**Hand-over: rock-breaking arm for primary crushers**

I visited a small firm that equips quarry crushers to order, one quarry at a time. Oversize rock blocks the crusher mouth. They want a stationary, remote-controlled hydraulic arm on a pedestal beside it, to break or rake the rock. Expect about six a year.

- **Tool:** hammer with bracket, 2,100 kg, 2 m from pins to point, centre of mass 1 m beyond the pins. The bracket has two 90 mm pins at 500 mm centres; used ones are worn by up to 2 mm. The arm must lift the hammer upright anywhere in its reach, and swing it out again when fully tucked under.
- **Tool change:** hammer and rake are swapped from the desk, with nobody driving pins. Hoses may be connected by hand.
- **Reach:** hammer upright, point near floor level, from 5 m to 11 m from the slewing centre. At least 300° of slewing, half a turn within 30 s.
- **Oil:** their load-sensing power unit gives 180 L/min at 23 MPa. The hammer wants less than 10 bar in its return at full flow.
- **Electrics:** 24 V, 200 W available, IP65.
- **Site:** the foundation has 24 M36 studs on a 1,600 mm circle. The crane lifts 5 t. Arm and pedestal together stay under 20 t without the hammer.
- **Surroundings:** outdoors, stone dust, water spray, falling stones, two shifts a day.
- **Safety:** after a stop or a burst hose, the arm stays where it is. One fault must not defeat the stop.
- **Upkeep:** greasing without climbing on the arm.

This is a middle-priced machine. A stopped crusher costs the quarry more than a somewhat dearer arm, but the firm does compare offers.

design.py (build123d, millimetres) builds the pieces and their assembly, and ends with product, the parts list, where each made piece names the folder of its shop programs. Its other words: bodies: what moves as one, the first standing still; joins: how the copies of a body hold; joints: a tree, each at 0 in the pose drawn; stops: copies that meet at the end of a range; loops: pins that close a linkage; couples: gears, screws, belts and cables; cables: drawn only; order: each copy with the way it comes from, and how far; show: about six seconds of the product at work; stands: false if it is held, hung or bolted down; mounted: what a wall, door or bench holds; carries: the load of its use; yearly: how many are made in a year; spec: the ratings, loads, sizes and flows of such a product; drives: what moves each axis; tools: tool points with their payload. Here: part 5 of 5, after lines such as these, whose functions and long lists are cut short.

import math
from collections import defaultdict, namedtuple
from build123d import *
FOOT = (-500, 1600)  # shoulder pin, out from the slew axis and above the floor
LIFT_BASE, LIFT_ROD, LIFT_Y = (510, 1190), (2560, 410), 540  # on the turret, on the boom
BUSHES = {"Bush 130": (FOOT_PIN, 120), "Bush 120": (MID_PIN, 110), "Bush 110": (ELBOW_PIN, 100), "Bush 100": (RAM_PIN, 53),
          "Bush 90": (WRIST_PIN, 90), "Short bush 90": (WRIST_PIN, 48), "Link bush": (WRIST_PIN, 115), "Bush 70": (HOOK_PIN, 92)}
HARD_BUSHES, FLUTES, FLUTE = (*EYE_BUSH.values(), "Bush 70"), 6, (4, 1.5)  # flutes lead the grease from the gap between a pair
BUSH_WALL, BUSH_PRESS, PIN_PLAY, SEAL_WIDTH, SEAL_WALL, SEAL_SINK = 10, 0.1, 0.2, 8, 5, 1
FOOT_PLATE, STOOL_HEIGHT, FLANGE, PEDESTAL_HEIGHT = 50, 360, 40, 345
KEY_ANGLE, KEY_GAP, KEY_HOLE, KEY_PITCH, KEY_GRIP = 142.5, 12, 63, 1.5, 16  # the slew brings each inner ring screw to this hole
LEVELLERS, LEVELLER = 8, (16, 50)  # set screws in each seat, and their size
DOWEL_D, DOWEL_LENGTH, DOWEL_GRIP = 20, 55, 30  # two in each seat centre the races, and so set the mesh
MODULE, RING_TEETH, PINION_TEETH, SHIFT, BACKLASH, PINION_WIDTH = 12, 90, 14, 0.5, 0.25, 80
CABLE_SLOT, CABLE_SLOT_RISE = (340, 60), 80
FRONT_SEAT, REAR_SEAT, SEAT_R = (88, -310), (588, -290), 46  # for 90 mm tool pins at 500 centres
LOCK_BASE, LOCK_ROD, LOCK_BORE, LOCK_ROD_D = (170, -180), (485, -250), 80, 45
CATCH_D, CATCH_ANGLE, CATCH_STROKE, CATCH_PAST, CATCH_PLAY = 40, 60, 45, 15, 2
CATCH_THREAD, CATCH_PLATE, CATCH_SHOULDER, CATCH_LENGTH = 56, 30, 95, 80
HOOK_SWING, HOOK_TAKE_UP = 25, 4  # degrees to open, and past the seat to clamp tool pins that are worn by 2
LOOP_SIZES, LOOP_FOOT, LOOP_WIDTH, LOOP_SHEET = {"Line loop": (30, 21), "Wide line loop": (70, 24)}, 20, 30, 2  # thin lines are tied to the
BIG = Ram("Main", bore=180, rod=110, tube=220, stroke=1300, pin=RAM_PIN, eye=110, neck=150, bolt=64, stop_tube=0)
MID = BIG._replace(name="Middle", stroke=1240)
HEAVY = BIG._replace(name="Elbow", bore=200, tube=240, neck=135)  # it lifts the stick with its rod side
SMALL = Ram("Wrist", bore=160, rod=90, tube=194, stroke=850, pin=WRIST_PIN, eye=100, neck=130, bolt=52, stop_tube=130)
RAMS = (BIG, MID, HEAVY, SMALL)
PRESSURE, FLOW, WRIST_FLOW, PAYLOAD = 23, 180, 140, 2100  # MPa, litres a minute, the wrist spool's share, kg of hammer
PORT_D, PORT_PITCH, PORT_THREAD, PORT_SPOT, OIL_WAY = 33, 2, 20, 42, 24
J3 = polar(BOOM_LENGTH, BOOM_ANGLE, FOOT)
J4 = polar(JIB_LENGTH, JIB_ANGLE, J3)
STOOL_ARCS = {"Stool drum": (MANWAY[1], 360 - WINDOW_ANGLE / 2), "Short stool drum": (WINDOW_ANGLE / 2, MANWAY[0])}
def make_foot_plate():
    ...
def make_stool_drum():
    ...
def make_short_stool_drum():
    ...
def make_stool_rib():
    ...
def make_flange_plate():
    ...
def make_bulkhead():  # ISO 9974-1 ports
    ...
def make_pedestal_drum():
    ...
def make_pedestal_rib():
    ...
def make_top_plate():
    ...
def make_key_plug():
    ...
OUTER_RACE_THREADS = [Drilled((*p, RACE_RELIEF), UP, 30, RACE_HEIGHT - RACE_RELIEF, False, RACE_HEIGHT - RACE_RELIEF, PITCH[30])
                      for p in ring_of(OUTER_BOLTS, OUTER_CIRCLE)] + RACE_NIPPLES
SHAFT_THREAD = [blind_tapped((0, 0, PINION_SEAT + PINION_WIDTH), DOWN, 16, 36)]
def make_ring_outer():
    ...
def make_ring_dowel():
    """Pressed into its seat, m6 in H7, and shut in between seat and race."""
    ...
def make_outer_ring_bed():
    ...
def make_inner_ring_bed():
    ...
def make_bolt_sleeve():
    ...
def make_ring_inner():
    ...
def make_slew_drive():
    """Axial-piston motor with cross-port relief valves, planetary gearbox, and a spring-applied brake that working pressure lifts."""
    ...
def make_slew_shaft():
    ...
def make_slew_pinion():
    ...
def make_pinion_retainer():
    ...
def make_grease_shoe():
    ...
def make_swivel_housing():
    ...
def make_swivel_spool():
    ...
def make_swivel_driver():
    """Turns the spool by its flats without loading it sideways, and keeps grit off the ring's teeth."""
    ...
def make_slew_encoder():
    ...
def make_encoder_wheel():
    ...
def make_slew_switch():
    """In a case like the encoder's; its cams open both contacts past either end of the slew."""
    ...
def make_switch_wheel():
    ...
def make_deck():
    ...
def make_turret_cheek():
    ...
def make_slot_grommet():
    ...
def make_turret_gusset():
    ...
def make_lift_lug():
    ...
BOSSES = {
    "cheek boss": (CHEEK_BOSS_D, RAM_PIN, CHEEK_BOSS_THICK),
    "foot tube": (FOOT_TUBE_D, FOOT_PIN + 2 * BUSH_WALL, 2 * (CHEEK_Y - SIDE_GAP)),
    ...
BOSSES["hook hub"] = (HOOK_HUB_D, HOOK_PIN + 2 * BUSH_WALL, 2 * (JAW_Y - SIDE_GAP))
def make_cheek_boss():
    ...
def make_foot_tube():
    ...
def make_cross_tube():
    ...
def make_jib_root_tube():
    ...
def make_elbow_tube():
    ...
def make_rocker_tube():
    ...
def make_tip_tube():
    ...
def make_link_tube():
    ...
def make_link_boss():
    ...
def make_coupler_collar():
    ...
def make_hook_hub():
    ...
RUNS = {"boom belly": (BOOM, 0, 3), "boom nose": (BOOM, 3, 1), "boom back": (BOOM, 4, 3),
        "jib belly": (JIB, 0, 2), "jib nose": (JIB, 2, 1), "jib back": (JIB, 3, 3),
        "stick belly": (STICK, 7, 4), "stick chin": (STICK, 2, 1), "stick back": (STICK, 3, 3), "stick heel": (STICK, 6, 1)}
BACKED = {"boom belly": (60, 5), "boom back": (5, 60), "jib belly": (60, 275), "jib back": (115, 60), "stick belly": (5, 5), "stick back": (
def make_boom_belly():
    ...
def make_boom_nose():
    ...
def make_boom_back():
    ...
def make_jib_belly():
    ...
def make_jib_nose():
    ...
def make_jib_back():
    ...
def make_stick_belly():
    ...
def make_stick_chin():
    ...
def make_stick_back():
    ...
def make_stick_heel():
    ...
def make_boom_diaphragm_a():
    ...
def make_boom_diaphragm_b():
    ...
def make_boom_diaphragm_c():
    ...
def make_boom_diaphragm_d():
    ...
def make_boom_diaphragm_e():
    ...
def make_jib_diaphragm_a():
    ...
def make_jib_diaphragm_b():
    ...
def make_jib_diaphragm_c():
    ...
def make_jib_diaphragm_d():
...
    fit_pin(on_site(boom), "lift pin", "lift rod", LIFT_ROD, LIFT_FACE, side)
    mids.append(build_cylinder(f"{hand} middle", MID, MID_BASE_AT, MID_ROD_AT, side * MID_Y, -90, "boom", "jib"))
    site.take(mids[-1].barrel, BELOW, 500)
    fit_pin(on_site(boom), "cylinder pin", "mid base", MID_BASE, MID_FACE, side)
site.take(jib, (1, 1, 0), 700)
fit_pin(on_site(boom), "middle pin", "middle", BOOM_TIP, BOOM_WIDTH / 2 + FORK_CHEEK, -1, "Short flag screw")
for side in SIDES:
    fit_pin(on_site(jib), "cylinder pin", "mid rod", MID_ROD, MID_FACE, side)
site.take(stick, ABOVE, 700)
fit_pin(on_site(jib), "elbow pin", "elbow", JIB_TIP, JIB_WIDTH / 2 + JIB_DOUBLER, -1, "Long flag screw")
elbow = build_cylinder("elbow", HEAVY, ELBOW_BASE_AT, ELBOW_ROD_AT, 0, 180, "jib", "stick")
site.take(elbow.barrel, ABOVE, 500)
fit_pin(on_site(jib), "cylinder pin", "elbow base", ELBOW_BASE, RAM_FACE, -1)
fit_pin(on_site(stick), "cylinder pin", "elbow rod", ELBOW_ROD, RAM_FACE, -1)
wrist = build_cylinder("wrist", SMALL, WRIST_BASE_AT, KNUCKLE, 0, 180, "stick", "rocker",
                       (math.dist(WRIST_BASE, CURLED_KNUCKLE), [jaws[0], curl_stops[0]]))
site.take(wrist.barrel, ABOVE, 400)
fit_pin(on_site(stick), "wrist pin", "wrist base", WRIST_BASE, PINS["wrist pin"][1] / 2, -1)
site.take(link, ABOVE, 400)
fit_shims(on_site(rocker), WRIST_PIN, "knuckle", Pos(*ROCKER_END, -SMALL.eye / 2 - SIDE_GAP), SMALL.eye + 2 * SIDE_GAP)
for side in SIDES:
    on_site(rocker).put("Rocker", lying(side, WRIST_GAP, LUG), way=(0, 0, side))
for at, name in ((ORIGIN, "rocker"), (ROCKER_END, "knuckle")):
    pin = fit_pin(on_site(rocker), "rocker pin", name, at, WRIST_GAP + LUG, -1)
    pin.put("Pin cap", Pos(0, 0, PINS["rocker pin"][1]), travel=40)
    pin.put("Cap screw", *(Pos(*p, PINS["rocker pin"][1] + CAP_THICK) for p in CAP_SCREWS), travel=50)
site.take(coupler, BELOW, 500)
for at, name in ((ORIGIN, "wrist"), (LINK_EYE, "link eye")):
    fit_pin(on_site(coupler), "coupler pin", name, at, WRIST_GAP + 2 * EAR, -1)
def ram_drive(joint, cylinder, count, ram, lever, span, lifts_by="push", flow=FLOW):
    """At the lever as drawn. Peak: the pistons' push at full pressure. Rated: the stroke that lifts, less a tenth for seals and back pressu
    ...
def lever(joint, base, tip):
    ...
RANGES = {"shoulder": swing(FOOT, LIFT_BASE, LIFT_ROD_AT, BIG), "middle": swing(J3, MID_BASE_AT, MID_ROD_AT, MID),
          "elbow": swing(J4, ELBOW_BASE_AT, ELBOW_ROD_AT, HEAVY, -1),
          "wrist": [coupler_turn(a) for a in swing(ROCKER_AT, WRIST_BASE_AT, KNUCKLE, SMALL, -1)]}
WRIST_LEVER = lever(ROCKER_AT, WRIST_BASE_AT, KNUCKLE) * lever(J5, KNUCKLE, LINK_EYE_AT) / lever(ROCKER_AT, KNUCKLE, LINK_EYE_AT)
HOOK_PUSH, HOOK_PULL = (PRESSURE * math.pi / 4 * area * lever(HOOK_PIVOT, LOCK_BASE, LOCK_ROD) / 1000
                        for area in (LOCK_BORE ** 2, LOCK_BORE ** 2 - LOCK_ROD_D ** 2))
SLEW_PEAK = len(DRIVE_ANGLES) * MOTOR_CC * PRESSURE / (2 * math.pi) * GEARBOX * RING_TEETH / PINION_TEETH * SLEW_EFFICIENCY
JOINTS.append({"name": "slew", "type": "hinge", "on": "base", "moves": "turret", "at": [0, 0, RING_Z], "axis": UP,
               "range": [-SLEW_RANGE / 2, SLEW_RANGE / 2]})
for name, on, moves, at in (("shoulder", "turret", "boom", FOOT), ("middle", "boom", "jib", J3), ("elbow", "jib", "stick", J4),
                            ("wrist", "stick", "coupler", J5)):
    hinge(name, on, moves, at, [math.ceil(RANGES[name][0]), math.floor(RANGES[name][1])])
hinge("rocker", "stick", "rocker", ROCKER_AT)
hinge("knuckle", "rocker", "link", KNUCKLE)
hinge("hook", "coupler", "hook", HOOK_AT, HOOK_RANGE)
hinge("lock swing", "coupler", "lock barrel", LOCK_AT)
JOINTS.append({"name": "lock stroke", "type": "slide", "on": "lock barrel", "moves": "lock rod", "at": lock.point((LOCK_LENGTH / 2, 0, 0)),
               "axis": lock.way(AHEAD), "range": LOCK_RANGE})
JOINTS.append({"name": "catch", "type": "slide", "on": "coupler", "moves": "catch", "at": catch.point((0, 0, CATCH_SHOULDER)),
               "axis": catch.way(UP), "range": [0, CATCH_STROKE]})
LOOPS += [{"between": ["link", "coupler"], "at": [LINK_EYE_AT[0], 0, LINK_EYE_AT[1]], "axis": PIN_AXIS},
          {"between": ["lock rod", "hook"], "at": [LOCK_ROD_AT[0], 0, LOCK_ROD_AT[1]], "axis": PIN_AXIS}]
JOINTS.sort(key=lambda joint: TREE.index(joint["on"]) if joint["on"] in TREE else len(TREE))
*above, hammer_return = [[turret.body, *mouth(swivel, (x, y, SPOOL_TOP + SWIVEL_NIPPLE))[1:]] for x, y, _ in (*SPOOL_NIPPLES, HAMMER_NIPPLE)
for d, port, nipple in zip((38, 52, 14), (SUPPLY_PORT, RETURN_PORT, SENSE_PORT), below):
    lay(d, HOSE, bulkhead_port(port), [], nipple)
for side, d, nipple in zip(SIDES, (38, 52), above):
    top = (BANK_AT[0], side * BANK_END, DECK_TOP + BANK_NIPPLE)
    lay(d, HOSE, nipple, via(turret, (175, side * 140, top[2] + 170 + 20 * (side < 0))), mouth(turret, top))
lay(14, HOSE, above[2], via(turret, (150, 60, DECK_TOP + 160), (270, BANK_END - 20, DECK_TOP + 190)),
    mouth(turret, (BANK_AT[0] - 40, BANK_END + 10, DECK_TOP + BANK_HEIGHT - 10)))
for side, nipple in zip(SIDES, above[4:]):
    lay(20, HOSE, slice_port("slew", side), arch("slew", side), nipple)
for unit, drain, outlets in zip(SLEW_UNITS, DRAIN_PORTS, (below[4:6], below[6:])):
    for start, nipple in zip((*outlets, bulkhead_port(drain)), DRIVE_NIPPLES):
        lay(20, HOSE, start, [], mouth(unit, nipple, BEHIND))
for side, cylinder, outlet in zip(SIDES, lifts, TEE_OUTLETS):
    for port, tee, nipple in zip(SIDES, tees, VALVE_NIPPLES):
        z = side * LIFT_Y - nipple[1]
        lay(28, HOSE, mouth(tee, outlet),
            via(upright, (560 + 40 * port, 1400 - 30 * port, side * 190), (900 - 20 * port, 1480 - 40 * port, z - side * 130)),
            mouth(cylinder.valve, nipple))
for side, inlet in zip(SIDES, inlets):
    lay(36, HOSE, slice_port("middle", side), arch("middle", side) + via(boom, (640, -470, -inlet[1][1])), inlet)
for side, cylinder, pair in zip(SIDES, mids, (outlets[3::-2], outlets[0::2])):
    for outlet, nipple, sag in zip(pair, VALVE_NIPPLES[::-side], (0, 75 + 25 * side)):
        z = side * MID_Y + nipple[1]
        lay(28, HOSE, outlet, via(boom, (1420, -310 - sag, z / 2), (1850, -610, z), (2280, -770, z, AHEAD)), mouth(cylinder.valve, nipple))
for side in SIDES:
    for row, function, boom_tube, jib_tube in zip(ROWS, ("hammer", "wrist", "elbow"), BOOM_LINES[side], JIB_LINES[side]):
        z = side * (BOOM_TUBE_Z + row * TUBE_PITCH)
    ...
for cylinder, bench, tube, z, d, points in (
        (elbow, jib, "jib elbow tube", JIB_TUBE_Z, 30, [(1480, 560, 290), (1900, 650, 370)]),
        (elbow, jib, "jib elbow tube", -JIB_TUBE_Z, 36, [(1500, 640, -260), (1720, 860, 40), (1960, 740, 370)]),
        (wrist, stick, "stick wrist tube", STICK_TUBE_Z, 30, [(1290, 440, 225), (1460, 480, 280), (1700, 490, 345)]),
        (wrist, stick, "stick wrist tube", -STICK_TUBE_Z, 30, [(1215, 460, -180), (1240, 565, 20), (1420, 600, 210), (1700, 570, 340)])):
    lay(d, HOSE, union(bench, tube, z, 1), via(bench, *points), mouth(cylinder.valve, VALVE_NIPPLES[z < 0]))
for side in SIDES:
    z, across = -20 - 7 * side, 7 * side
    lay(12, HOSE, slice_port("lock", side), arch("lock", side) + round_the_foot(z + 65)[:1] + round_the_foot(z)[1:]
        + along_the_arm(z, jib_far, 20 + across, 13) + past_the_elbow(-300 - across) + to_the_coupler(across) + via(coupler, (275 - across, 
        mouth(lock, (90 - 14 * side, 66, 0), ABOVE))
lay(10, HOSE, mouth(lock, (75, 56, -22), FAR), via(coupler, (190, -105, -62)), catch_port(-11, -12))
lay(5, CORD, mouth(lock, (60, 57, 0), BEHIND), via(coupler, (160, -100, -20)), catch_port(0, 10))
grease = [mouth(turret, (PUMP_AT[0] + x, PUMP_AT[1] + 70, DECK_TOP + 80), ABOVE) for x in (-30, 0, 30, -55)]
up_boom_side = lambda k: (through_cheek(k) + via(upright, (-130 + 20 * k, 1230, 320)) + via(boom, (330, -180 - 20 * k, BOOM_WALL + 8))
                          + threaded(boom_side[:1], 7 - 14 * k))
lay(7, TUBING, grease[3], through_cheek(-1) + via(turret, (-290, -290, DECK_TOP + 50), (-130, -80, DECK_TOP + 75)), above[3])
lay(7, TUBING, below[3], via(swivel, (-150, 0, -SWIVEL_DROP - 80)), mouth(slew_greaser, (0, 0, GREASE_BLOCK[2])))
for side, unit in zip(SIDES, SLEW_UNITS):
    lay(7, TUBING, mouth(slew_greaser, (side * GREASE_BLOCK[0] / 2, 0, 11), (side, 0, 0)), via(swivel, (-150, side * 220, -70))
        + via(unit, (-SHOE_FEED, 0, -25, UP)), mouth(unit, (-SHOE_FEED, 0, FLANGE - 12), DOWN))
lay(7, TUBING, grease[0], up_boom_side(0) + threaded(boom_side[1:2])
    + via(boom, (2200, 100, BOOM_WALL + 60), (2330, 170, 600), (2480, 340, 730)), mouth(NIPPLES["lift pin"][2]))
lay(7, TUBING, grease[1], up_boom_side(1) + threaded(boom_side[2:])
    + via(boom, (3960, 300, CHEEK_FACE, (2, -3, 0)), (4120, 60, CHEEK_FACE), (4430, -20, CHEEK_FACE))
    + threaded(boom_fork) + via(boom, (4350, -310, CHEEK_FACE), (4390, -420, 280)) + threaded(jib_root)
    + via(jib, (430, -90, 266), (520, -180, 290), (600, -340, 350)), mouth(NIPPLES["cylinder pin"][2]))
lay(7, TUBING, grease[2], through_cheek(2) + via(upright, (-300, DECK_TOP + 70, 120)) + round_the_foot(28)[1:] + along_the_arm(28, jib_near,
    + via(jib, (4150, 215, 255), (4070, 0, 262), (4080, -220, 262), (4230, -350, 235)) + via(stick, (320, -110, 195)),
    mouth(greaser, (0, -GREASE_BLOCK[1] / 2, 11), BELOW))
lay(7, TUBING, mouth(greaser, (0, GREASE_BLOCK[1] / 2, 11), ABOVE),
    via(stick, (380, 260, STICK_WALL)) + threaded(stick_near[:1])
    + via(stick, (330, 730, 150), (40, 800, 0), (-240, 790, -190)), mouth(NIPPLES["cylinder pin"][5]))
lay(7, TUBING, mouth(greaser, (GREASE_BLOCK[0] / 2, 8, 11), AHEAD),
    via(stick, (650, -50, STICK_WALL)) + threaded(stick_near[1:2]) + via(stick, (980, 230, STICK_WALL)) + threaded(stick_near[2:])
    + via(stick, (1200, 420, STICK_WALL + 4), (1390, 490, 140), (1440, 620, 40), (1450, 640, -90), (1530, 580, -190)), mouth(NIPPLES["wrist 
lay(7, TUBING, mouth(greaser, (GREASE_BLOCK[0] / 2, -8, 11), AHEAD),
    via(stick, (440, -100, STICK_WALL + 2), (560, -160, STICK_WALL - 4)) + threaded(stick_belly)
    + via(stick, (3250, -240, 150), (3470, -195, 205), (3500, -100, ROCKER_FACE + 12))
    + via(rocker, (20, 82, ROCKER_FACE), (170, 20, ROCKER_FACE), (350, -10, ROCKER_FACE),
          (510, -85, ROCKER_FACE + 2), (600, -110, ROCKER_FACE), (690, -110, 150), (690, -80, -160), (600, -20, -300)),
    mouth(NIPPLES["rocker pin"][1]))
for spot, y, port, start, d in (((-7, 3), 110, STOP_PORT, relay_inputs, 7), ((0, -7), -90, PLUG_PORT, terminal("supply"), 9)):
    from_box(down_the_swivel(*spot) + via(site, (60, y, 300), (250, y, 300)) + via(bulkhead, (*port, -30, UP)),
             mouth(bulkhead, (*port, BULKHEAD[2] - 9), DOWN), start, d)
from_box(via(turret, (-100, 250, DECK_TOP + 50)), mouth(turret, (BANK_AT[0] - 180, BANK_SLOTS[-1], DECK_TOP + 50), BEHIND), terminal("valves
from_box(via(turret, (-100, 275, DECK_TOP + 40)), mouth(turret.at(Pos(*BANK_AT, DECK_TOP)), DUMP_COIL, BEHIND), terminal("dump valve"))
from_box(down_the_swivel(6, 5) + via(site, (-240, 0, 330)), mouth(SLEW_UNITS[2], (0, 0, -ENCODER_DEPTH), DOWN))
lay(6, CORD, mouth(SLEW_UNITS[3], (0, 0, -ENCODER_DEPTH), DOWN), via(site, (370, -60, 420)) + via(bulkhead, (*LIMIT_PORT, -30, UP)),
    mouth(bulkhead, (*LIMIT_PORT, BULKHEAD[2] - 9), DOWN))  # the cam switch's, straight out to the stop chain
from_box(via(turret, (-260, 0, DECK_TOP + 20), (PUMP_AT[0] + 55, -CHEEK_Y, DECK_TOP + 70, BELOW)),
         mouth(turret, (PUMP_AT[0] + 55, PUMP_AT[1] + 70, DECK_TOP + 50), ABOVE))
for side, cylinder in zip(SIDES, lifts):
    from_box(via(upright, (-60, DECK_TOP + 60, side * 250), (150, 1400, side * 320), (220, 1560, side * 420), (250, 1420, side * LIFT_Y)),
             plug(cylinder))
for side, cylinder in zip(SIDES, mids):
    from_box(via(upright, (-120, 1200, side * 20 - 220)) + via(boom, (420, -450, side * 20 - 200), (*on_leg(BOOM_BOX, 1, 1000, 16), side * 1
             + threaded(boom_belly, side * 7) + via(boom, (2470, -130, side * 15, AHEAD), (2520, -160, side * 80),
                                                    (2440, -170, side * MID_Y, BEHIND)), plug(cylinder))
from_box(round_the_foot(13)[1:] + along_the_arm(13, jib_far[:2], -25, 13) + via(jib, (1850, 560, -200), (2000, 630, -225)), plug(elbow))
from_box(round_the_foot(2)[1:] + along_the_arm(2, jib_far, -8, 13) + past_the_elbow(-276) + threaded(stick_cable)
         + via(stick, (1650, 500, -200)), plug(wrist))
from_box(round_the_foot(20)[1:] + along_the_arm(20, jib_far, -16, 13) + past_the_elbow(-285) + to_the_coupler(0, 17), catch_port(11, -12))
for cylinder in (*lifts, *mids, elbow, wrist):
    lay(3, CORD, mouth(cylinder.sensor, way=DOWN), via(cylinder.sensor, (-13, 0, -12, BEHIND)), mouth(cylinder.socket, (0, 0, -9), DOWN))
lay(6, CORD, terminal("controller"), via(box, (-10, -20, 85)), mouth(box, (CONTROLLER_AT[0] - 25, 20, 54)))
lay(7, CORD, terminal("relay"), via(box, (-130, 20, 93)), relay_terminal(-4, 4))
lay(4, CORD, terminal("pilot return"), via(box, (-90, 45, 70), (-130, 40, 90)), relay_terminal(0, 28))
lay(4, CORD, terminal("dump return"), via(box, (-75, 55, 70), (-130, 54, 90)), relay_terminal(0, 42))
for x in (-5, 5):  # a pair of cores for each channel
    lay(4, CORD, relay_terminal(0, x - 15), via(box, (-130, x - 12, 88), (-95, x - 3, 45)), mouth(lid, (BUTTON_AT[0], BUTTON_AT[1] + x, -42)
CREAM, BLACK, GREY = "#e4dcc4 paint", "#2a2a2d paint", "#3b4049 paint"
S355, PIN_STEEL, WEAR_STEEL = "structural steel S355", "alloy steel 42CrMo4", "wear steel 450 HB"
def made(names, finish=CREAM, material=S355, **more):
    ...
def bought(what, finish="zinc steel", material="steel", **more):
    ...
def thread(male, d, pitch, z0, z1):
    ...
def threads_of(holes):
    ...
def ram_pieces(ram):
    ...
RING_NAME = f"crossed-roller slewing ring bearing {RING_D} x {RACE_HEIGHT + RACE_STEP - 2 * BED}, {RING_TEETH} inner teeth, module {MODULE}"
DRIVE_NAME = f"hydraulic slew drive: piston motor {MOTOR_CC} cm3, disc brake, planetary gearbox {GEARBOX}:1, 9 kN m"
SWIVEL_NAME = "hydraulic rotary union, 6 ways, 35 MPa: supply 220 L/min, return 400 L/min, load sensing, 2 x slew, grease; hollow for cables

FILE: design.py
ENCODER_NAME = "absolute slewing ring encoder with measuring pinion, CANopen, 24 V 1 W"
SWITCH_NAME = "geared cam limit switch with measuring pinion for slewing rings, two positive-opening break contacts, IP65"
LOCK_NAME = f"hydraulic lock cylinder {LOCK_BORE}/{LOCK_ROD_D} x 70 with bushed eyes, check valve, spring and CAN stroke sensor 24 V 1 W"
CATCH_NAME = f"spring-applied hydraulic locking cylinder {CATCH_D} x {CATCH_STROKE}, 5 kN, with release valve and position sensor 24 V 12 W"
TEE_THREADS = [{**thread(True, WIDE_PORT, 2, 0, 0), "from": [x, y, z], "to": [x, y, z - TEE_GRIP - 5]}
               for x, y, z in (slice_nipple("lift", side) for side in SIDES)]
PORT = [thread(True, PORT_D, PORT_PITCH, 0, -STUD_GRIP)]

PIECES = {
    **made(["Foot plate", "Stool rib", "Bulkhead", "Flange plate", "Pedestal drum", "Pedestal rib", "Top plate", "Deck", "Turret cheek",
            "Turret gusset", "Lift lug",
            "Boom side", "Fork cheek", "Cross tube", "Hood rib", "Hood plate", "Hood skirt", "Hood cover", "Jib near side", "Jib far side",
            "Jib fork plate", "Jib doubler", "Jib near cheek", "Jib far cheek", "Stick side", "Window disc",
            "Grease shoe", "Lifting eye", "Rocker", "Pin cap", "Link side", "Link web", "Clamp pad", "Tube stay", "Grease pad", "Box floor",
            "Box wall", "Box lid",
            "Swivel driver", "Heel web", *STOOL_ARCS, *LOOP_SIZES, *RUNS, *LUGS, *TUBES,
            *(name for name in BOSSES if name not in ("coupler collar", "hook hub")),
            *(name for name in PLACES if "diaphragm" in name),
            *(f"{name} backing" for name in BACKED),
            *(f"{name} {kind} {half}" for name in CLAMP_NAMES.values() for kind in ("clamp", "return") for half in ("seat", "cap"))]),
    **made(["Curl stop"], CREAM, WEAR_STEEL),
    **made(["Coupler ear", "Far coupler ear", "Coupler spacer", "Coupler tie", "Coupler bridge", "Catch plate", "Coupler loop", "Coupler collar",
            "Flag block", "Hook hub"], GREY),
    **made(["Jaw plate", "Jaw shoe", "Hook plate"], GREY, WEAR_STEEL),
    **made(["Coupler line loop"], GREY, folder="line_loop"),
    **made(["Rod guard", "Guard block", "Manifold"], BLACK),
    **made(["Pin flag", "Small pin flag", "Pinion retainer"], "#55524c paint"),
    **made([name for name in PINS if name not in ("coupler pin", "hook pin")], "blackened steel", PIN_STEEL),
    **made(["coupler pin", "hook pin"], "steel", PIN_STEEL),
    **made(["lock pin", "lock rod pin"], GREY, PIN_STEEL),
    **made(["Stop tube", "Rod spigot"], "steel"),
    **made(["Feed clamp cap"], "zinc steel"),
    **made(["Bolt sleeve"], "zinc steel", PIN_STEEL),
    **made(["Magnet spacer", "Rating plate"], "aluminium", "aluminium 5052-H32"),
    **made([name for name in BUSHES if name not in HARD_BUSHES], "bronze", "phosphor bronze"),
    **made(HARD_BUSHES, "steel", PIN_STEEL),
    **made([f"Shim {d}" for d, _ in BUSHES.values()], "steel", "spring steel"),
    **made(["Box gasket"], "black rubber", "rubber NBR"),
    **made(["Stop board"], "green plastic", "FR4"),
    **{name: piece for ram in RAMS for name, piece in ram_pieces(ram).items()},
    **{f"Dust seal {d}": bought(f"pin dust seal {d} x {d + 2 * SEAL_WALL} x {SEAL_WIDTH}", "black rubber", "TPU") for d, _ in BUSHES.values()},
    "Ring outer": bought(RING_NAME, CREAM, threads=threads_of(OUTER_RACE_THREADS), grams=355000),
    "Ring inner": bought(RING_NAME, "steel", grams=390000),
    "Outer ring bed": bought("steel-filled epoxy grout for slewing rings, 160 MPa, 4.5 kg", CREAM, "epoxy", grams=4000),
    "Inner ring bed": bought("steel-filled epoxy grout for slewing rings, 160 MPa, 5 kg", CREAM, "epoxy", grams=4700),
    "Slew drive": bought(DRIVE_NAME, BLACK, grams=115000),
    "Slew shaft": bought(DRIVE_NAME, "steel", threads=threads_of(SHAFT_THREAD), grams=14000),
    "Slew pinion": bought(f"case-hardened output pinion for the slew drive, module {MODULE}, {PINION_TEETH} teeth, splined bore", "steel"),
    "Swivel housing": bought(SWIVEL_NAME, BLACK, grams=32000),
    "Swivel spool": bought(SWIVEL_NAME, "steel", grams=62000),
    "Slew encoder": bought(ENCODER_NAME, "aluminium", "aluminium", grams=4500),
    "Encoder wheel": bought(ENCODER_NAME, "white plastic", "PA6", grams=800),
    "Slew switch": bought(SWITCH_NAME, "aluminium", "aluminium", grams=4500),
    "Switch wheel": bought(SWITCH_NAME, "white plastic", "PA6", grams=800),
    "Lock barrel": bought(LOCK_NAME, BLACK, grams=13000),
    "Lock rod": bought(LOCK_NAME, "chrome", grams=3500),
    "Catch case": bought(CATCH_NAME, BLACK, threads=[thread(True, CATCH_THREAD, 2, CATCH_SHOULDER, CATCH_SHOULDER - CATCH_PLATE - 5)], grams=2000),
    "Catch bolt": bought(CATCH_NAME, "blackened steel", grams=1200),
    "Valve bank": bought("proportional valve bank, 7 slices, inlet with shut-off and dump valve, 220 L/min out and 350 back, 35 MPa, "
                         "CAN pilot stages 24 V 115 W", BLACK, "cast iron", threads=TEE_THREADS, grams=80000),
    "Branch tee": bought("swivel branch tee 30S, M42 x 2", threads=[thread(False, WIDE_PORT, 2, -TEE_GRIP, 0)], grams=1300),
    "Holding valve": bought("double load-holding valve 35 MPa, 300 L/min, on a banjo bolt M33 x 2 with ISO 9974-2 ring", BLACK, threads=PORT,
                            grams=6000),
    "Banjo elbow": bought("banjo elbow 30S, M33 x 2 with ISO 9974-2 ring", threads=PORT, grams=1100),
    "Hose adapter": bought("hose adapter M22 x 1.5 with ISO 9974-2 ring", threads=[thread(True, 22, 1.5, 0, -PORT_GRIP)]),
    "Branch adapter": bought("hose adapter M27 x 2 with ISO 9974-2 ring", threads=[thread(True, BRANCH_D, PORT_PITCH, 0, -STUD_GRIP)]),
    "Inlet adapter": bought("hose adapter M33 x 2 with ISO 9974-2 ring", threads=PORT),
    "Supply adapter": bought("hose adapter M42 x 2 with ISO 9974-2 ring", threads=[thread(True, 42, 2, 0, -SUPPLY_GRIP)]),
    "Return adapter": bought("hose adapter M48 x 2 with ISO 9974-2 ring", threads=[thread(True, 48, 2, 0, -SUPPLY_GRIP)]),
    "Port plug": bought("hexagon port plug M33 x 2 with ISO 9974-4 ring", threads=PORT),
    "Tube union": bought("cutting-ring union 30S with hose tail", CREAM),
    "Return union": bought("cutting-ring union 35L with hose tail", CREAM),
    "Angle union": bought("cutting-ring elbow union 30S with hose tail", CREAM),
    "Capped union": bought("cutting-ring elbow union 30S with blanking cap", CREAM),
    "Capped return union": bought("cutting-ring elbow union 35L with blanking cap", CREAM),
    "Key plug": bought(f"blanking plug M{KEY_HOLE} x {KEY_PITCH}, EN 60423", "black plastic", "PA6",
                       threads=[thread(True, KEY_HOLE, KEY_PITCH, 0, KEY_GRIP)], grams=25),
    "Slot grommet": bought(f"slot grommet {CABLE_SLOT[0]} x {CABLE_SLOT[1]}", "black rubber", "rubber NBR"),
    "Pin plug": bought("hexagon socket plug DIN 906 M27 x 2", threads=[thread(True, *PIN_PLUG[:2], 0, -PIN_PLUG[2])]),
    "Lock washer": bought("wedge-lock washer pair M16, DIN 25201"),
    "Grease nipple": bought("grease nipple DIN 71412 M10 x 1", threads=[thread(True, 10, 1, 0, -6)]),
    "Grease pump": bought("central grease pump 2 L, 24 V 40 W", "dark grey plastic", "PA6", grams=6000),
    "Grease block": bought("progressive grease distributor, 3 outlets", CREAM, grams=350),
    "Slew grease block": bought("progressive grease distributor, 2 outlets", grams=350),
    "Sensor magnet": bought("ring magnet 33 x 13.5 x 8", "dark grey plastic", "ferrite", grams=25),
    "Sensor O-ring": bought("ORING 43x3", "black rubber", "rubber NBR"),
    "Sensor back-up ring": bought(f"hard polyurethane back-up ring {SENSOR_SEAL[0]} x {SENSOR_POCKET[0]} x {SENSOR_BACK_UP}", "black rubber", "TPU"),
    "Magnet clip": bought("circlip DIN 472 33 x 1.2", "blackened steel", "spring steel", flexible=True),
    "Sensor screw": {"bought": f"ISO4026 M8x{GLAND_LOCK_LENGTH}"},
    "Sensor socket": bought("keyed M12 sensor socket, 5 pole", threads=[thread(True, 16, 1.5, 0, -9)], grams=20),
    "Supply socket": bought("keyed M23 power and CAN socket, 6 pole, 20 A", threads=[thread(True, 20, 1.5, 0, -9)], grams=60),
    "Controller": bought("mobile CAN input/output controller IP67, 24 V 10 W", "aluminium", "aluminium", grams=700),
    "Stop socket": bought("keyed M16 stop chain socket, 6 pole", threads=[thread(True, 20, 1.5, 0, -9)], grams=40),
    "Safety relay": bought("two-channel safety relay, PL e, two force-guided outputs 8 A, monitor contact, monitored reset, 24 V 2 W",
                           "yellow plastic", "PA6", grams=200),
    "Stop button": bought("emergency stop button 22 mm, two break contacts, 24 V", "red plastic", "PA6", threads=[thread(True, 22, 1, 0, -20)],
                          grams=60),
    "Button nut": bought("panel nut M22 x 1", "black plastic", "PA6", threads=[thread(False, 22, 1, 0, 6)], grams=4),
    "Board spacer": bought("nylon spacer 6 x 3.2 x 10", "white plastic", "PA6", grams=0.3),
    "Circlip": bought("circlip DIN 471 40 x 1.75", "blackened steel", "spring steel", flexible=True),
    "Anchor stud": bought("anchor stud M36", "blackened steel", threads=[thread(True, 36, 4, FOOT_PLATE + 50, FOOT_PLATE - 10)], hosted=True),
    "Anchor nut": bought("hexagon nut M36, class 10", "blackened steel", threads=[thread(False, 36, 4, 0, 31)]),
    "Outer ring bolt": bought("hexagon bolt M30 x 160, class 10.9", threads=[thread(True, 30, 3.5, 0, -160)]),
    "Inner ring screw": bought("socket cap screw M30 x 110, class 10.9", "blackened steel", threads=[thread(True, 30, 3.5, 0, -110)]),
    "Gland lock screw": {"bought": f"ISO4026 M8x{GLAND_LOCK_LENGTH}"},
    "Levelling screw": {"bought": f"ISO4026 M{LEVELLER[0]}x{LEVELLER[1]}"},
    "Cable gland": {"bought": "GLAND M16"},
    "Flange nut": {"bought": "ISO4032 M24", "finish": "blackened steel"},
    "Flange washer": bought("hardened washer M24, ISO 7089"),
    "Anchor washer": bought("hardened washer M36, ISO 7089"),
    "Ring dowel": bought(f"dowel pin {DOWEL_D} m6 x {DOWEL_LENGTH}, ISO 8734", "steel"),
    "Flange bolt": {"bought": "ISO4017 M24x130"},
    "Flag screw": {"bought": "ISO4017 M16x40"},
    "Short flag screw": {"bought": "ISO4017 M16x35"},
    "Long flag screw": {"bought": "ISO4017 M16x70"},
    "Deck screw": {"bought": "ISO4017 M12x30"},
    "Cap screw": {"bought": "ISO4017 M10x30"},
    "Guard screw": {"bought": "ISO4017 M10x20"},
    "Clamp screw": {"bought": "ISO4017 M8x40"},
    "Drive screw": {"bought": "ISO4762 M16x55"},
    "Encoder screw": {"bought": "ISO4762 M16x35"},
    "Bank screw": {"bought": "ISO4762 M12x100"},
    "Grease block screw": {"bought": "ISO4762 M5x30"},
    "Box screw": {"bought": "ISO4762 M5x16"},
    "Controller screw": {"bought": "ISO4762 M5x12"},
    "Board screw": {"bought": "ISO4762 M3x16"},
}


def copies(shape, piece):
    return [place * shape for place in PLACES[piece]]


if __name__ == "__main__":
    assembly = Compound(children=[
        *copies(make_foot_plate(), "Foot plate"),  # Foot plate
        *copies(make_stool_drum(), "Stool drum"),  # Stool drum
        *copies(make_stool_rib(), "Stool rib"),  # Stool rib
        *copies(make_short_stool_drum(), "Short stool drum"),  # Short stool drum
        *copies(make_bulkhead(), "Bulkhead"),  # Bulkhead
        *copies(make_flange_plate(), "Flange plate"),  # Flange plate
        *copies(make_supply_adapter(), "Supply adapter"),  # Supply adapter
        *copies(make_return_adapter(), "Return adapter"),  # Return adapter
        *copies(make_hose_adapter(), "Hose adapter"),  # Hose adapter
        *copies(make_branch_adapter(), "Branch adapter"),  # Branch adapter
        *copies(make_inlet_adapter(), "Inlet adapter"),  # Inlet adapter
        *copies(make_supply_socket(), "Supply socket"),  # Supply socket
        *copies(make_stop_socket(), "Stop socket"),  # Stop socket
        *copies(make_anchor_stud(), "Anchor stud"),  # Anchor stud
        *copies(make_anchor_nut(), "Anchor nut"),  # Anchor nut
        *copies(make_anchor_washer(), "Anchor washer"),  # Anchor washer
        *copies(make_pedestal_drum(), "Pedestal drum"),  # Pedestal drum
        *copies(make_pedestal_rib(), "Pedestal rib"),  # Pedestal rib
        *copies(make_top_plate(), "Top plate"),  # Top plate
        *copies(make_key_plug(), "Key plug"),  # Key plug
        *copies(make_levelling_screw(), "Levelling screw"),  # Levelling screw
        *copies(make_slew_grease_block(), "Slew grease block"),  # Slew grease block
        *copies(make_grease_shoe(), "Grease shoe"),  # Grease shoe
        *copies(make_swivel_housing(), "Swivel housing"),  # Swivel housing
        *copies(make_swivel_spool(), "Swivel spool"),  # Swivel spool
        *copies(make_drive_screw(), "Drive screw"),  # Drive screw
        *copies(make_slew_drive(), "Slew drive"),  # Slew drive
        *copies(make_slew_shaft(), "Slew shaft"),  # Slew shaft
        *copies(make_slew_pinion(), "Slew pinion"),  # Slew pinion
        *copies(make_pinion_retainer(), "Pinion retainer"),  # Pinion retainer
        *copies(make_flag_screw(), "Flag screw"),  # Flag screw
        *copies(make_slew_encoder(), "Slew encoder"),  # Slew encoder
        *copies(make_encoder_wheel(), "Encoder wheel"),  # Encoder wheel
        *copies(make_slew_switch(), "Slew switch"),  # Slew switch
        *copies(make_switch_wheel(), "Switch wheel"),  # Switch wheel
        *copies(make_encoder_screw(), "Encoder screw"),  # Encoder screw
        *copies(make_flange_bolt(), "Flange bolt"),  # Flange bolt
        *copies(make_flange_nut(), "Flange nut"),  # Flange nut
        *copies(make_flange_washer(), "Flange washer"),  # Flange washer
        *copies(make_deck(), "Deck"),  # Deck
        *copies(make_turret_cheek(), "Turret cheek"),  # Turret cheek
        *copies(make_cheek_boss(), "Cheek boss"),  # Cheek boss
        *copies(make_turret_gusset(), "Turret gusset"),  # Turret gusset
        *copies(make_lift_lug(), "Lift lug"),  # Lift lug
        *copies(make_slot_grommet(), "Slot grommet"),  # Slot grommet
        *copies(make_ring_inner(), "Ring inner"),  # Ring inner
        *copies(make_ring_outer(), "Ring outer"),  # Ring outer

        *copies(make_ring_dowel(), "Ring dowel"),  # Ring dowel
        *copies(make_outer_ring_bed(), "Outer ring bed"),  # Outer ring bed
        *copies(make_inner_ring_bed(), "Inner ring bed"),  # Inner ring bed
        *copies(make_bolt_sleeve(), "Bolt sleeve"),  # Bolt sleeve
        *copies(make_inner_ring_screw(), "Inner ring screw"),  # Inner ring screw
        *copies(make_valve_bank(), "Valve bank"),  # Valve bank
        *copies(make_bank_screw(), "Bank screw"),  # Bank screw
        *copies(make_branch_tee(), "Branch tee"),  # Branch tee
        *copies(make_grease_pump(), "Grease pump"),  # Grease pump
        *copies(make_deck_screw(), "Deck screw"),  # Deck screw
        *copies(make_box_floor(), "Box floor"),  # Box floor
        *copies(make_box_wall(), "Box wall"),  # Box wall
        *copies(make_cable_gland(), "Cable gland"),  # Cable gland
        *copies(make_board_spacer(), "Board spacer"),  # Board spacer
        *copies(make_stop_board(), "Stop board"),  # Stop board
        *copies(make_board_screw(), "Board screw"),  # Board screw
        *copies(make_controller(), "Controller"),  # Controller
        *copies(make_safety_relay(), "Safety relay"),  # Safety relay
        *copies(make_controller_screw(), "Controller screw"),  # Controller screw
        *copies(make_box_gasket(), "Box gasket"),  # Box gasket
        *copies(make_box_lid(), "Box lid"),  # Box lid
        *copies(make_stop_button(), "Stop button"),  # Stop button
        *copies(make_button_nut(), "Button nut"),  # Button nut
        *copies(make_box_screw(), "Box screw"),  # Box screw
        *copies(make_outer_ring_bolt(), "Outer ring bolt"),  # Outer ring bolt
        *copies(make_swivel_driver(), "Swivel driver"),  # Swivel driver
        *copies(make_boom_side(), "Boom side"),  # Boom side
        *copies(make_foot_tube(), "Foot tube"),  # Foot tube
        *copies(make_boom_belly(), "Boom belly"),  # Boom belly
        *copies(make_boom_nose(), "Boom nose"),  # Boom nose
        *copies(make_boom_back(), "Boom back"),  # Boom back
        *copies(make_boom_belly_backing(), "Boom belly backing"),  # Boom belly backing
        *copies(make_boom_back_backing(), "Boom back backing"),  # Boom back backing
        *copies(make_boom_diaphragm_a(), "Boom diaphragm A"),  # Boom diaphragm A
        *copies(make_boom_diaphragm_b(), "Boom diaphragm B"),  # Boom diaphragm B
        *copies(make_boom_diaphragm_c(), "Boom diaphragm C"),  # Boom diaphragm C
        *copies(make_boom_diaphragm_d(), "Boom diaphragm D"),  # Boom diaphragm D
        *copies(make_boom_diaphragm_e(), "Boom diaphragm E"),  # Boom diaphragm E
        *copies(make_cross_tube(), "Cross tube"),  # Cross tube
        *copies(make_fork_cheek(), "Fork cheek"),  # Fork cheek
        *copies(make_hood_rib(), "Hood rib"),  # Hood rib
        *copies(make_hood_plate(), "Hood plate"),  # Hood plate
        *copies(make_hood_skirt(), "Hood skirt"),  # Hood skirt
        *copies(make_hood_cover(), "Hood cover"),  # Hood cover
        *copies(make_mid_base_inner_lug(), "Mid base inner lug"),  # Mid base inner lug
        *copies(make_mid_base_outer_lug(), "Mid base outer lug"),  # Mid base outer lug
        *copies(make_lifting_eye(), "Lifting eye"),  # Lifting eye
        *copies(make_manifold(), "Manifold"),  # Manifold
        *copies(make_triple_clamp_seat(), "Triple clamp seat"),  # Triple clamp seat
        *copies(make_triple_return_seat(), "Triple return seat"),  # Triple return seat
        *copies(make_tube_stay(), "Tube stay"),  # Tube stay
        *copies(make_wide_line_loop(), "Wide line loop"),  # Wide line loop
        *copies(make_line_loop(), "Line loop"),  # Line loop
        *copies(make_bush_130(), "Bush 130"),  # Bush 130
        *copies(make_dust_seal_130(), "Dust seal 130"),  # Dust seal 130
        *copies(make_port_plug(), "Port plug"),  # Port plug
        *copies(make_boom_tube(), "Boom tube"),  # Boom tube
        *copies(make_long_boom_tube(), "Long boom tube"),  # Long boom tube
        *copies(make_boom_return_tube(), "Boom return tube"),  # Boom return tube
        *copies(make_tube_union(), "Tube union"),  # Tube union
        *copies(make_return_union(), "Return union"),  # Return union
        *copies(make_triple_clamp_cap(), "Triple clamp cap"),  # Triple clamp cap
        *copies(make_triple_return_cap(), "Triple return cap"),  # Triple return cap
        *copies(make_clamp_screw(), "Clamp screw"),  # Clamp screw
        *copies(make_jib_far_side(), "Jib far side"),  # Jib far side
        *copies(make_jib_root_tube(), "Jib root tube"),  # Jib root tube
        *copies(make_jib_belly(), "Jib belly"),  # Jib belly
        *copies(make_jib_nose(), "Jib nose"),  # Jib nose
        *copies(make_jib_back(), "Jib back"),  # Jib back
        *copies(make_jib_belly_backing(), "Jib belly backing"),  # Jib belly backing
        *copies(make_jib_back_backing(), "Jib back backing"),  # Jib back backing
        *copies(make_jib_diaphragm_a(), "Jib diaphragm A"),  # Jib diaphragm A
        *copies(make_jib_diaphragm_b(), "Jib diaphragm B"),  # Jib diaphragm B
        *copies(make_jib_diaphragm_c(), "Jib diaphragm C"),  # Jib diaphragm C
        *copies(make_jib_diaphragm_d(), "Jib diaphragm D"),  # Jib diaphragm D
        *copies(make_jib_fork_plate(), "Jib fork plate"),  # Jib fork plate
        *copies(make_jib_near_cheek(), "Jib near cheek"),  # Jib near cheek
        *copies(make_jib_far_cheek(), "Jib far cheek"),  # Jib far cheek
        *copies(make_jib_near_side(), "Jib near side"),  # Jib near side
        *copies(make_mid_rod_inner_lug(), "Mid rod inner lug"),  # Mid rod inner lug
        *copies(make_mid_rod_outer_lug(), "Mid rod outer lug"),  # Mid rod outer lug
        *copies(make_elbow_lug(), "Elbow lug"),  # Elbow lug
        *copies(make_jib_doubler(), "Jib doubler"),  # Jib doubler
        *copies(make_single_clamp_seat(), "Single clamp seat"),  # Single clamp seat
        *copies(make_single_return_seat(), "Single return seat"),  # Single return seat
        *copies(make_clamp_pad(), "Clamp pad"),  # Clamp pad
        *copies(make_twin_clamp_seat(), "Twin clamp seat"),  # Twin clamp seat
        *copies(make_twin_return_seat(), "Twin return seat"),  # Twin return seat
        *copies(make_bush_120(), "Bush 120"),  # Bush 120
        *copies(make_dust_seal_120(), "Dust seal 120"),  # Dust seal 120
        *copies(make_jib_hammer_tube(), "Jib hammer tube"),  # Jib hammer tube
        *copies(make_jib_wrist_tube(), "Jib wrist tube"),  # Jib wrist tube
        *copies(make_jib_elbow_tube(), "Jib elbow tube"),  # Jib elbow tube
        *copies(make_jib_return_tube(), "Jib return tube"),  # Jib return tube
        *copies(make_angle_union(), "Angle union"),  # Angle union
        *copies(make_single_clamp_cap(), "Single clamp cap"),  # Single clamp cap
        *copies(make_single_return_cap(), "Single return cap"),  # Single return cap
        *copies(make_feed_clamp_cap(), "Feed clamp cap"),  # Feed clamp cap
        *copies(make_twin_clamp_cap(), "Twin clamp cap"),  # Twin clamp cap
        *copies(make_twin_return_cap(), "Twin return cap"),  # Twin return cap
        *copies(make_stick_side(), "Stick side"),  # Stick side
        *copies(make_elbow_tube(), "Elbow tube"),  # Elbow tube
        *copies(make_rocker_tube(), "Rocker tube"),  # Rocker tube
        *copies(make_tip_tube(), "Tip tube"),  # Tip tube
        *copies(make_stick_belly(), "Stick belly"),  # Stick belly
        *copies(make_stick_chin(), "Stick chin"),  # Stick chin
        *copies(make_stick_back(), "Stick back"),  # Stick back
        *copies(make_stick_heel(), "Stick heel"),  # Stick heel
        *copies(make_stick_belly_backing(), "Stick belly backing"),  # Stick belly backing
        *copies(make_stick_back_backing(), "Stick back backing"),  # Stick back backing
        *copies(make_window_disc(), "Window disc"),  # Window disc
        *copies(make_curl_stop(), "Curl stop"),  # Curl stop
        *copies(make_stick_diaphragm_a(), "Stick diaphragm A"),  # Stick diaphragm A
        *copies(make_stick_diaphragm_b(), "Stick diaphragm B"),  # Stick diaphragm B
        *copies(make_stick_diaphragm_c(), "Stick diaphragm C"),  # Stick diaphragm C
        *copies(make_heel_web(), "Heel web"),  # Heel web
        *copies(make_heel_ear(), "Heel ear"),  # Heel ear
        *copies(make_wrist_lug(), "Wrist lug"),  # Wrist lug
        *copies(make_grease_pad(), "Grease pad"),  # Grease pad
        *copies(make_grease_block(), "Grease block"),  # Grease block
        *copies(make_grease_block_screw(), "Grease block screw"),  # Grease block screw
        *copies(make_bush_110(), "Bush 110"),  # Bush 110
        *copies(make_dust_seal_110(), "Dust seal 110"),  # Dust seal 110
        *copies(make_bush_90(), "Bush 90"),  # Bush 90
        *copies(make_short_bush_90(), "Short bush 90"),  # Short bush 90
        *copies(make_link_bush(), "Link bush"),  # Link bush
        *copies(make_bush_70(), "Bush 70"),  # Bush 70
        *copies(make_dust_seal_90(), "Dust seal 90"),  # Dust seal 90
        *copies(make_dust_seal_70(), "Dust seal 70"),  # Dust seal 70
        *copies(make_shim_130(), "Shim 130"),  # Shim 130
        *copies(make_shim_120(), "Shim 120"),  # Shim 120
        *copies(make_shim_110(), "Shim 110"),  # Shim 110
        *copies(make_shim_100(), "Shim 100"),  # Shim 100
        *copies(make_shim_90(), "Shim 90"),  # Shim 90
        *copies(make_shim_70(), "Shim 70"),  # Shim 70
        *copies(make_stick_hammer_tube(), "Stick hammer tube"),  # Stick hammer tube
        *copies(make_capped_union(), "Capped union"),  # Capped union
        *copies(make_stick_return_tube(), "Stick return tube"),  # Stick return tube
        *copies(make_capped_return_union(), "Capped return union"),  # Capped return union
        *copies(make_stick_wrist_tube(), "Stick wrist tube"),  # Stick wrist tube
        *copies(make_link_tube(), "Link tube"),  # Link tube
        *copies(make_link_side(), "Link side"),  # Link side
        *copies(make_link_web(), "Link web"),  # Link web
        *copies(make_link_boss(), "Link boss"),  # Link boss
        *copies(make_jaw_plate(), "Jaw plate"),  # Jaw plate
        *copies(make_coupler_tie(), "Coupler tie"),  # Coupler tie
        *copies(make_coupler_bridge(), "Coupler bridge"),  # Coupler bridge
        *copies(make_coupler_loop(), "Coupler loop"),  # Coupler loop
        *copies(make_jaw_shoe(), "Jaw shoe"),  # Jaw shoe
        *copies(make_coupler_spacer(), "Coupler spacer"),  # Coupler spacer
        *copies(make_coupler_ear(), "Coupler ear"),  # Coupler ear
        *copies(make_far_coupler_ear(), "Far coupler ear"),  # Far coupler ear
        *copies(make_rating_plate(), "Rating plate"),  # Rating plate
        *copies(make_coupler_collar(), "Coupler collar"),  # Coupler collar
        *copies(make_flag_block(), "Flag block"),  # Flag block
        *copies(make_coupler_line_loop(), "Coupler line loop"),  # Coupler line loop
        *copies(make_hook_hub(), "Hook hub"),  # Hook hub
        *copies(make_hook_plate(), "Hook plate"),  # Hook plate
        *copies(make_lock_barrel(), "Lock barrel"),  # Lock barrel
        *copies(make_lock_rod(), "Lock rod"),  # Lock rod
        *copies(make_catch_plate(), "Catch plate"),  # Catch plate
        *copies(make_catch_case(), "Catch case"),  # Catch case
        *copies(make_catch_bolt(), "Catch bolt"),  # Catch bolt
        *copies(make_lock_rod_pin(), "Lock rod pin"),  # Lock rod pin
        *copies(make_circlip(), "Circlip"),  # Circlip
        *copies(make_hook_pin(), "Hook pin"),  # Hook pin
        *copies(make_lock_pin(), "Lock pin"),  # Lock pin
        *copies(make_main_eye(), "Main eye"),  # Main eye
        *copies(make_main_cap(), "Main cap"),  # Main cap
        *copies(make_main_barrel(), "Main barrel"),  # Main barrel
        *copies(make_main_port_boss(), "Main port boss"),  # Main port boss
        *copies(make_main_feed_saddle(), "Main feed saddle"),  # Main feed saddle
        *copies(make_bush_100(), "Bush 100"),  # Bush 100
        *copies(make_dust_seal_100(), "Dust seal 100"),  # Dust seal 100
        *copies(make_main_stroke_sensor(), "Main stroke sensor"),  # Main stroke sensor
        *copies(make_sensor_o_ring(), "Sensor O-ring"),  # Sensor O-ring
        *copies(make_sensor_back_up_ring(), "Sensor back-up ring"),  # Sensor back-up ring
        *copies(make_sensor_socket(), "Sensor socket"),  # Sensor socket
        *copies(make_main_rod(), "Main rod"),  # Main rod
        *copies(make_rod_spigot(), "Rod spigot"),  # Rod spigot
        *copies(make_main_gland(), "Main gland"),  # Main gland
        *copies(make_main_rod_guide(), "Main rod guide"),  # Main rod guide
        *copies(make_main_rod_seal(), "Main rod seal"),  # Main rod seal
        *copies(make_main_wiper(), "Main wiper"),  # Main wiper
        *copies(make_main_gland_o_ring(), "Main gland O-ring"),  # Main gland O-ring
        *copies(make_main_back_up_ring(), "Main back-up ring"),  # Main back-up ring
        *copies(make_main_piston(), "Main piston"),  # Main piston
        *copies(make_main_piston_band(), "Main piston band"),  # Main piston band
        *copies(make_main_piston_seal(), "Main piston seal"),  # Main piston seal
        *copies(make_main_piston_o_ring(), "Main piston O-ring"),  # Main piston O-ring
        *copies(make_main_piston_bolt(), "Main piston bolt"),  # Main piston bolt
        *copies(make_sensor_magnet(), "Sensor magnet"),  # Sensor magnet
        *copies(make_magnet_spacer(), "Magnet spacer"),  # Magnet spacer
        *copies(make_magnet_clip(), "Magnet clip"),  # Magnet clip
        *copies(make_gland_lock_screw(), "Gland lock screw"),  # Gland lock screw
        *copies(make_sensor_screw(), "Sensor screw"),  # Sensor screw
        *copies(make_holding_valve(), "Holding valve"),  # Holding valve
        *copies(make_main_feed_tube(), "Main feed tube"),  # Main feed tube
        *copies(make_banjo_elbow(), "Banjo elbow"),  # Banjo elbow
        *copies(make_lift_pin(), "Lift pin"),  # Lift pin
        *copies(make_pin_flag(), "Pin flag"),  # Pin flag
        *copies(make_grease_nipple(), "Grease nipple"),  # Grease nipple
        *copies(make_lock_washer(), "Lock washer"),  # Lock washer
        *copies(make_foot_pin(), "Foot pin"),  # Foot pin
        *copies(make_middle_barrel(), "Middle barrel"),  # Middle barrel
        *copies(make_middle_stroke_sensor(), "Middle stroke sensor"),  # Middle stroke sensor
        *copies(make_middle_rod(), "Middle rod"),  # Middle rod
        *copies(make_middle_feed_tube(), "Middle feed tube"),  # Middle feed tube
        *copies(make_cylinder_pin(), "Cylinder pin"),  # Cylinder pin
        *copies(make_middle_pin(), "Middle pin"),  # Middle pin
        *copies(make_short_flag_screw(), "Short flag screw"),  # Short flag screw
        *copies(make_elbow_pin(), "Elbow pin"),  # Elbow pin
        *copies(make_long_flag_screw(), "Long flag screw"),  # Long flag screw
        *copies(make_elbow_cap(), "Elbow cap"),  # Elbow cap
        *copies(make_elbow_eye(), "Elbow eye"),  # Elbow eye
        *copies(make_elbow_barrel(), "Elbow barrel"),  # Elbow barrel
        *copies(make_elbow_port_boss(), "Elbow port boss"),  # Elbow port boss
        *copies(make_elbow_feed_saddle(), "Elbow feed saddle"),  # Elbow feed saddle
        *copies(make_elbow_gland(), "Elbow gland"),  # Elbow gland
        *copies(make_elbow_gland_o_ring(), "Elbow gland O-ring"),  # Elbow gland O-ring
        *copies(make_elbow_back_up_ring(), "Elbow back-up ring"),  # Elbow back-up ring
        *copies(make_elbow_piston(), "Elbow piston"),  # Elbow piston
        *copies(make_elbow_piston_band(), "Elbow piston band"),  # Elbow piston band
        *copies(make_elbow_piston_seal(), "Elbow piston seal"),  # Elbow piston seal
        *copies(make_wrist_eye(), "Wrist eye"),  # Wrist eye
        *copies(make_wrist_cap(), "Wrist cap"),  # Wrist cap
        *copies(make_wrist_barrel(), "Wrist barrel"),  # Wrist barrel
        *copies(make_wrist_port_boss(), "Wrist port boss"),  # Wrist port boss
        *copies(make_wrist_feed_saddle(), "Wrist feed saddle"),  # Wrist feed saddle
        *copies(make_wrist_stroke_sensor(), "Wrist stroke sensor"),  # Wrist stroke sensor
        *copies(make_wrist_rod(), "Wrist rod"),  # Wrist rod
        *copies(make_guard_block(), "Guard block"),  # Guard block
        *copies(make_wrist_gland(), "Wrist gland"),  # Wrist gland
        *copies(make_wrist_rod_guide(), "Wrist rod guide"),  # Wrist rod guide
        *copies(make_wrist_rod_seal(), "Wrist rod seal"),  # Wrist rod seal
        *copies(make_wrist_wiper(), "Wrist wiper"),  # Wrist wiper
        *copies(make_wrist_gland_o_ring(), "Wrist gland O-ring"),  # Wrist gland O-ring
        *copies(make_wrist_back_up_ring(), "Wrist back-up ring"),  # Wrist back-up ring
        *copies(make_stop_tube(), "Stop tube"),  # Stop tube
        *copies(make_wrist_piston(), "Wrist piston"),  # Wrist piston
        *copies(make_wrist_piston_band(), "Wrist piston band"),  # Wrist piston band
        *copies(make_wrist_piston_seal(), "Wrist piston seal"),  # Wrist piston seal
        *copies(make_wrist_piston_o_ring(), "Wrist piston O-ring"),  # Wrist piston O-ring
        *copies(make_wrist_piston_bolt(), "Wrist piston bolt"),  # Wrist piston bolt
        *copies(make_wrist_feed_tube(), "Wrist feed tube"),  # Wrist feed tube
        *copies(make_wrist_pin(), "Wrist pin"),  # Wrist pin
        *copies(make_small_pin_flag(), "Small pin flag"),  # Small pin flag
        *copies(make_rocker(), "Rocker"),  # Rocker
        *copies(make_rocker_pin(), "Rocker pin"),  # Rocker pin
        *copies(make_pin_plug(), "Pin plug"),  # Pin plug
        *copies(make_pin_cap(), "Pin cap"),  # Pin cap
        *copies(make_cap_screw(), "Cap screw"),  # Cap screw
        *copies(make_rod_guard(), "Rod guard"),  # Rod guard
        *copies(make_guard_screw(), "Guard screw"),  # Guard screw
        *copies(make_coupler_pin(), "Coupler pin"),  # Coupler pin
    ])

product = {
    "name": "Pedestal-mounted hydraulic rock-breaking manipulator",
    "yearly": 6,
    "pieces": PIECES,

    "bodies": dict(BODIES),
    "joins": JOINS,
    "joints": JOINTS,
    "loops": LOOPS,
    "stops": STOPS,
    "couples": COUPLES,
    # Slew, shoulder and middle each have two drives on one valve slice: "by" names one, and the ratings are the pair's
    # Cylinders are rated at the lever as drawn; at its shortest it is 83% of that at the shoulder, 55% at the middle joint,
    # 48% at the elbow and 34% at the fully curled wrist, where each still lifts the payload at the tool point
    "drives": [
        {"joint": "slew", "by": ["Slew drive-1", "Slew shaft-1"], "rated": round(0.8 * SLEW_PEAK, -3), "peak": round(SLEW_PEAK, -3), "speed": 7,
         "brake": True},
        ram_drive("shoulder", lifts[0], 2, BIG, lever(FOOT, LIFT_BASE, LIFT_ROD_AT), RANGES["shoulder"]),
        ram_drive("middle", mids[0], 2, MID, lever(J3, MID_BASE_AT, MID_ROD_AT), RANGES["middle"]),
        ram_drive("elbow", elbow, 1, HEAVY, lever(J4, ELBOW_BASE_AT, ELBOW_ROD_AT), RANGES["elbow"], "pull"),
        ram_drive("wrist", wrist, 1, SMALL, WRIST_LEVER, RANGES["wrist"], "pull", WRIST_FLOW),
        {"joint": "hook", "by": ["Lock barrel-1", "Lock rod-1"], "rated": round(0.9 * HOOK_PULL, -3), "peak": round(HOOK_PUSH, -3), "speed": 12,
         "brake": True},
        {"joint": "catch", "by": ["Catch case-1", "Catch bolt-1"], "rated": 4000, "peak": 5000, "speed": 45},
    ],
    "tools": [{"on": "Jaw plate-1", "at": coupler.point(((FRONT_SEAT[0] + REAR_SEAT[0]) / 2, FRONT_SEAT[1], 0)), "payload_kg": PAYLOAD}],
    "carries": [{"on": ["Jaw plate-1", "Jaw plate-2"], "newtons": round(PAYLOAD * 9.81)}],
    "cables": CABLES,
    "order": GROUPS + site.steps,
    "stands": False,
    "mounted": [foot_plate, *anchors],
    "show": [
        {"move": {"slew": -30, "shoulder": 6, "middle": 30, "elbow": 25, "wrist": -60}, "seconds": 1.5},
        {"move": {"slew": -30, "shoulder": -28, "middle": 45, "elbow": 22, "wrist": -95}, "seconds": 1.5},
        {"move": {"slew": 15, "shoulder": -8, "middle": 18, "elbow": -18, "wrist": -45}, "seconds": 1.5},
        {"move": {"slew": 0, "shoulder": 0, "middle": 0, "elbow": 0, "wrist": 0}, "seconds": 1.2},
        {"move": {"hook": -HOOK_SWING, "catch": CATCH_STROKE}, "seconds": 0.4},
        {"move": {"hook": 0, "catch": 0}, "seconds": 0.4},
    ],
    # Volts and watts are those of the controls; the oil brings 69 kW.
    "spec": {"grams": 14_900_000, "volts": 24, "watts": 200, "ip": 65,
             "loads": [{"in": cylinder.drive[0], "bar": 10 * PRESSURE} for cylinder in (lifts[0], mids[0], elbow, wrist)],
             "flows": [{"of": "oil", "bar": 10 * PRESSURE, "in": cylinder.valve.point((*nipple[:2], nipple[2] - 5)), "out": room, "bore": 18}
                       for cylinder in (lifts[0], mids[0], elbow, wrist) for nipple, room in zip(VALVE_NIPPLES, cylinder.rooms)]},
}
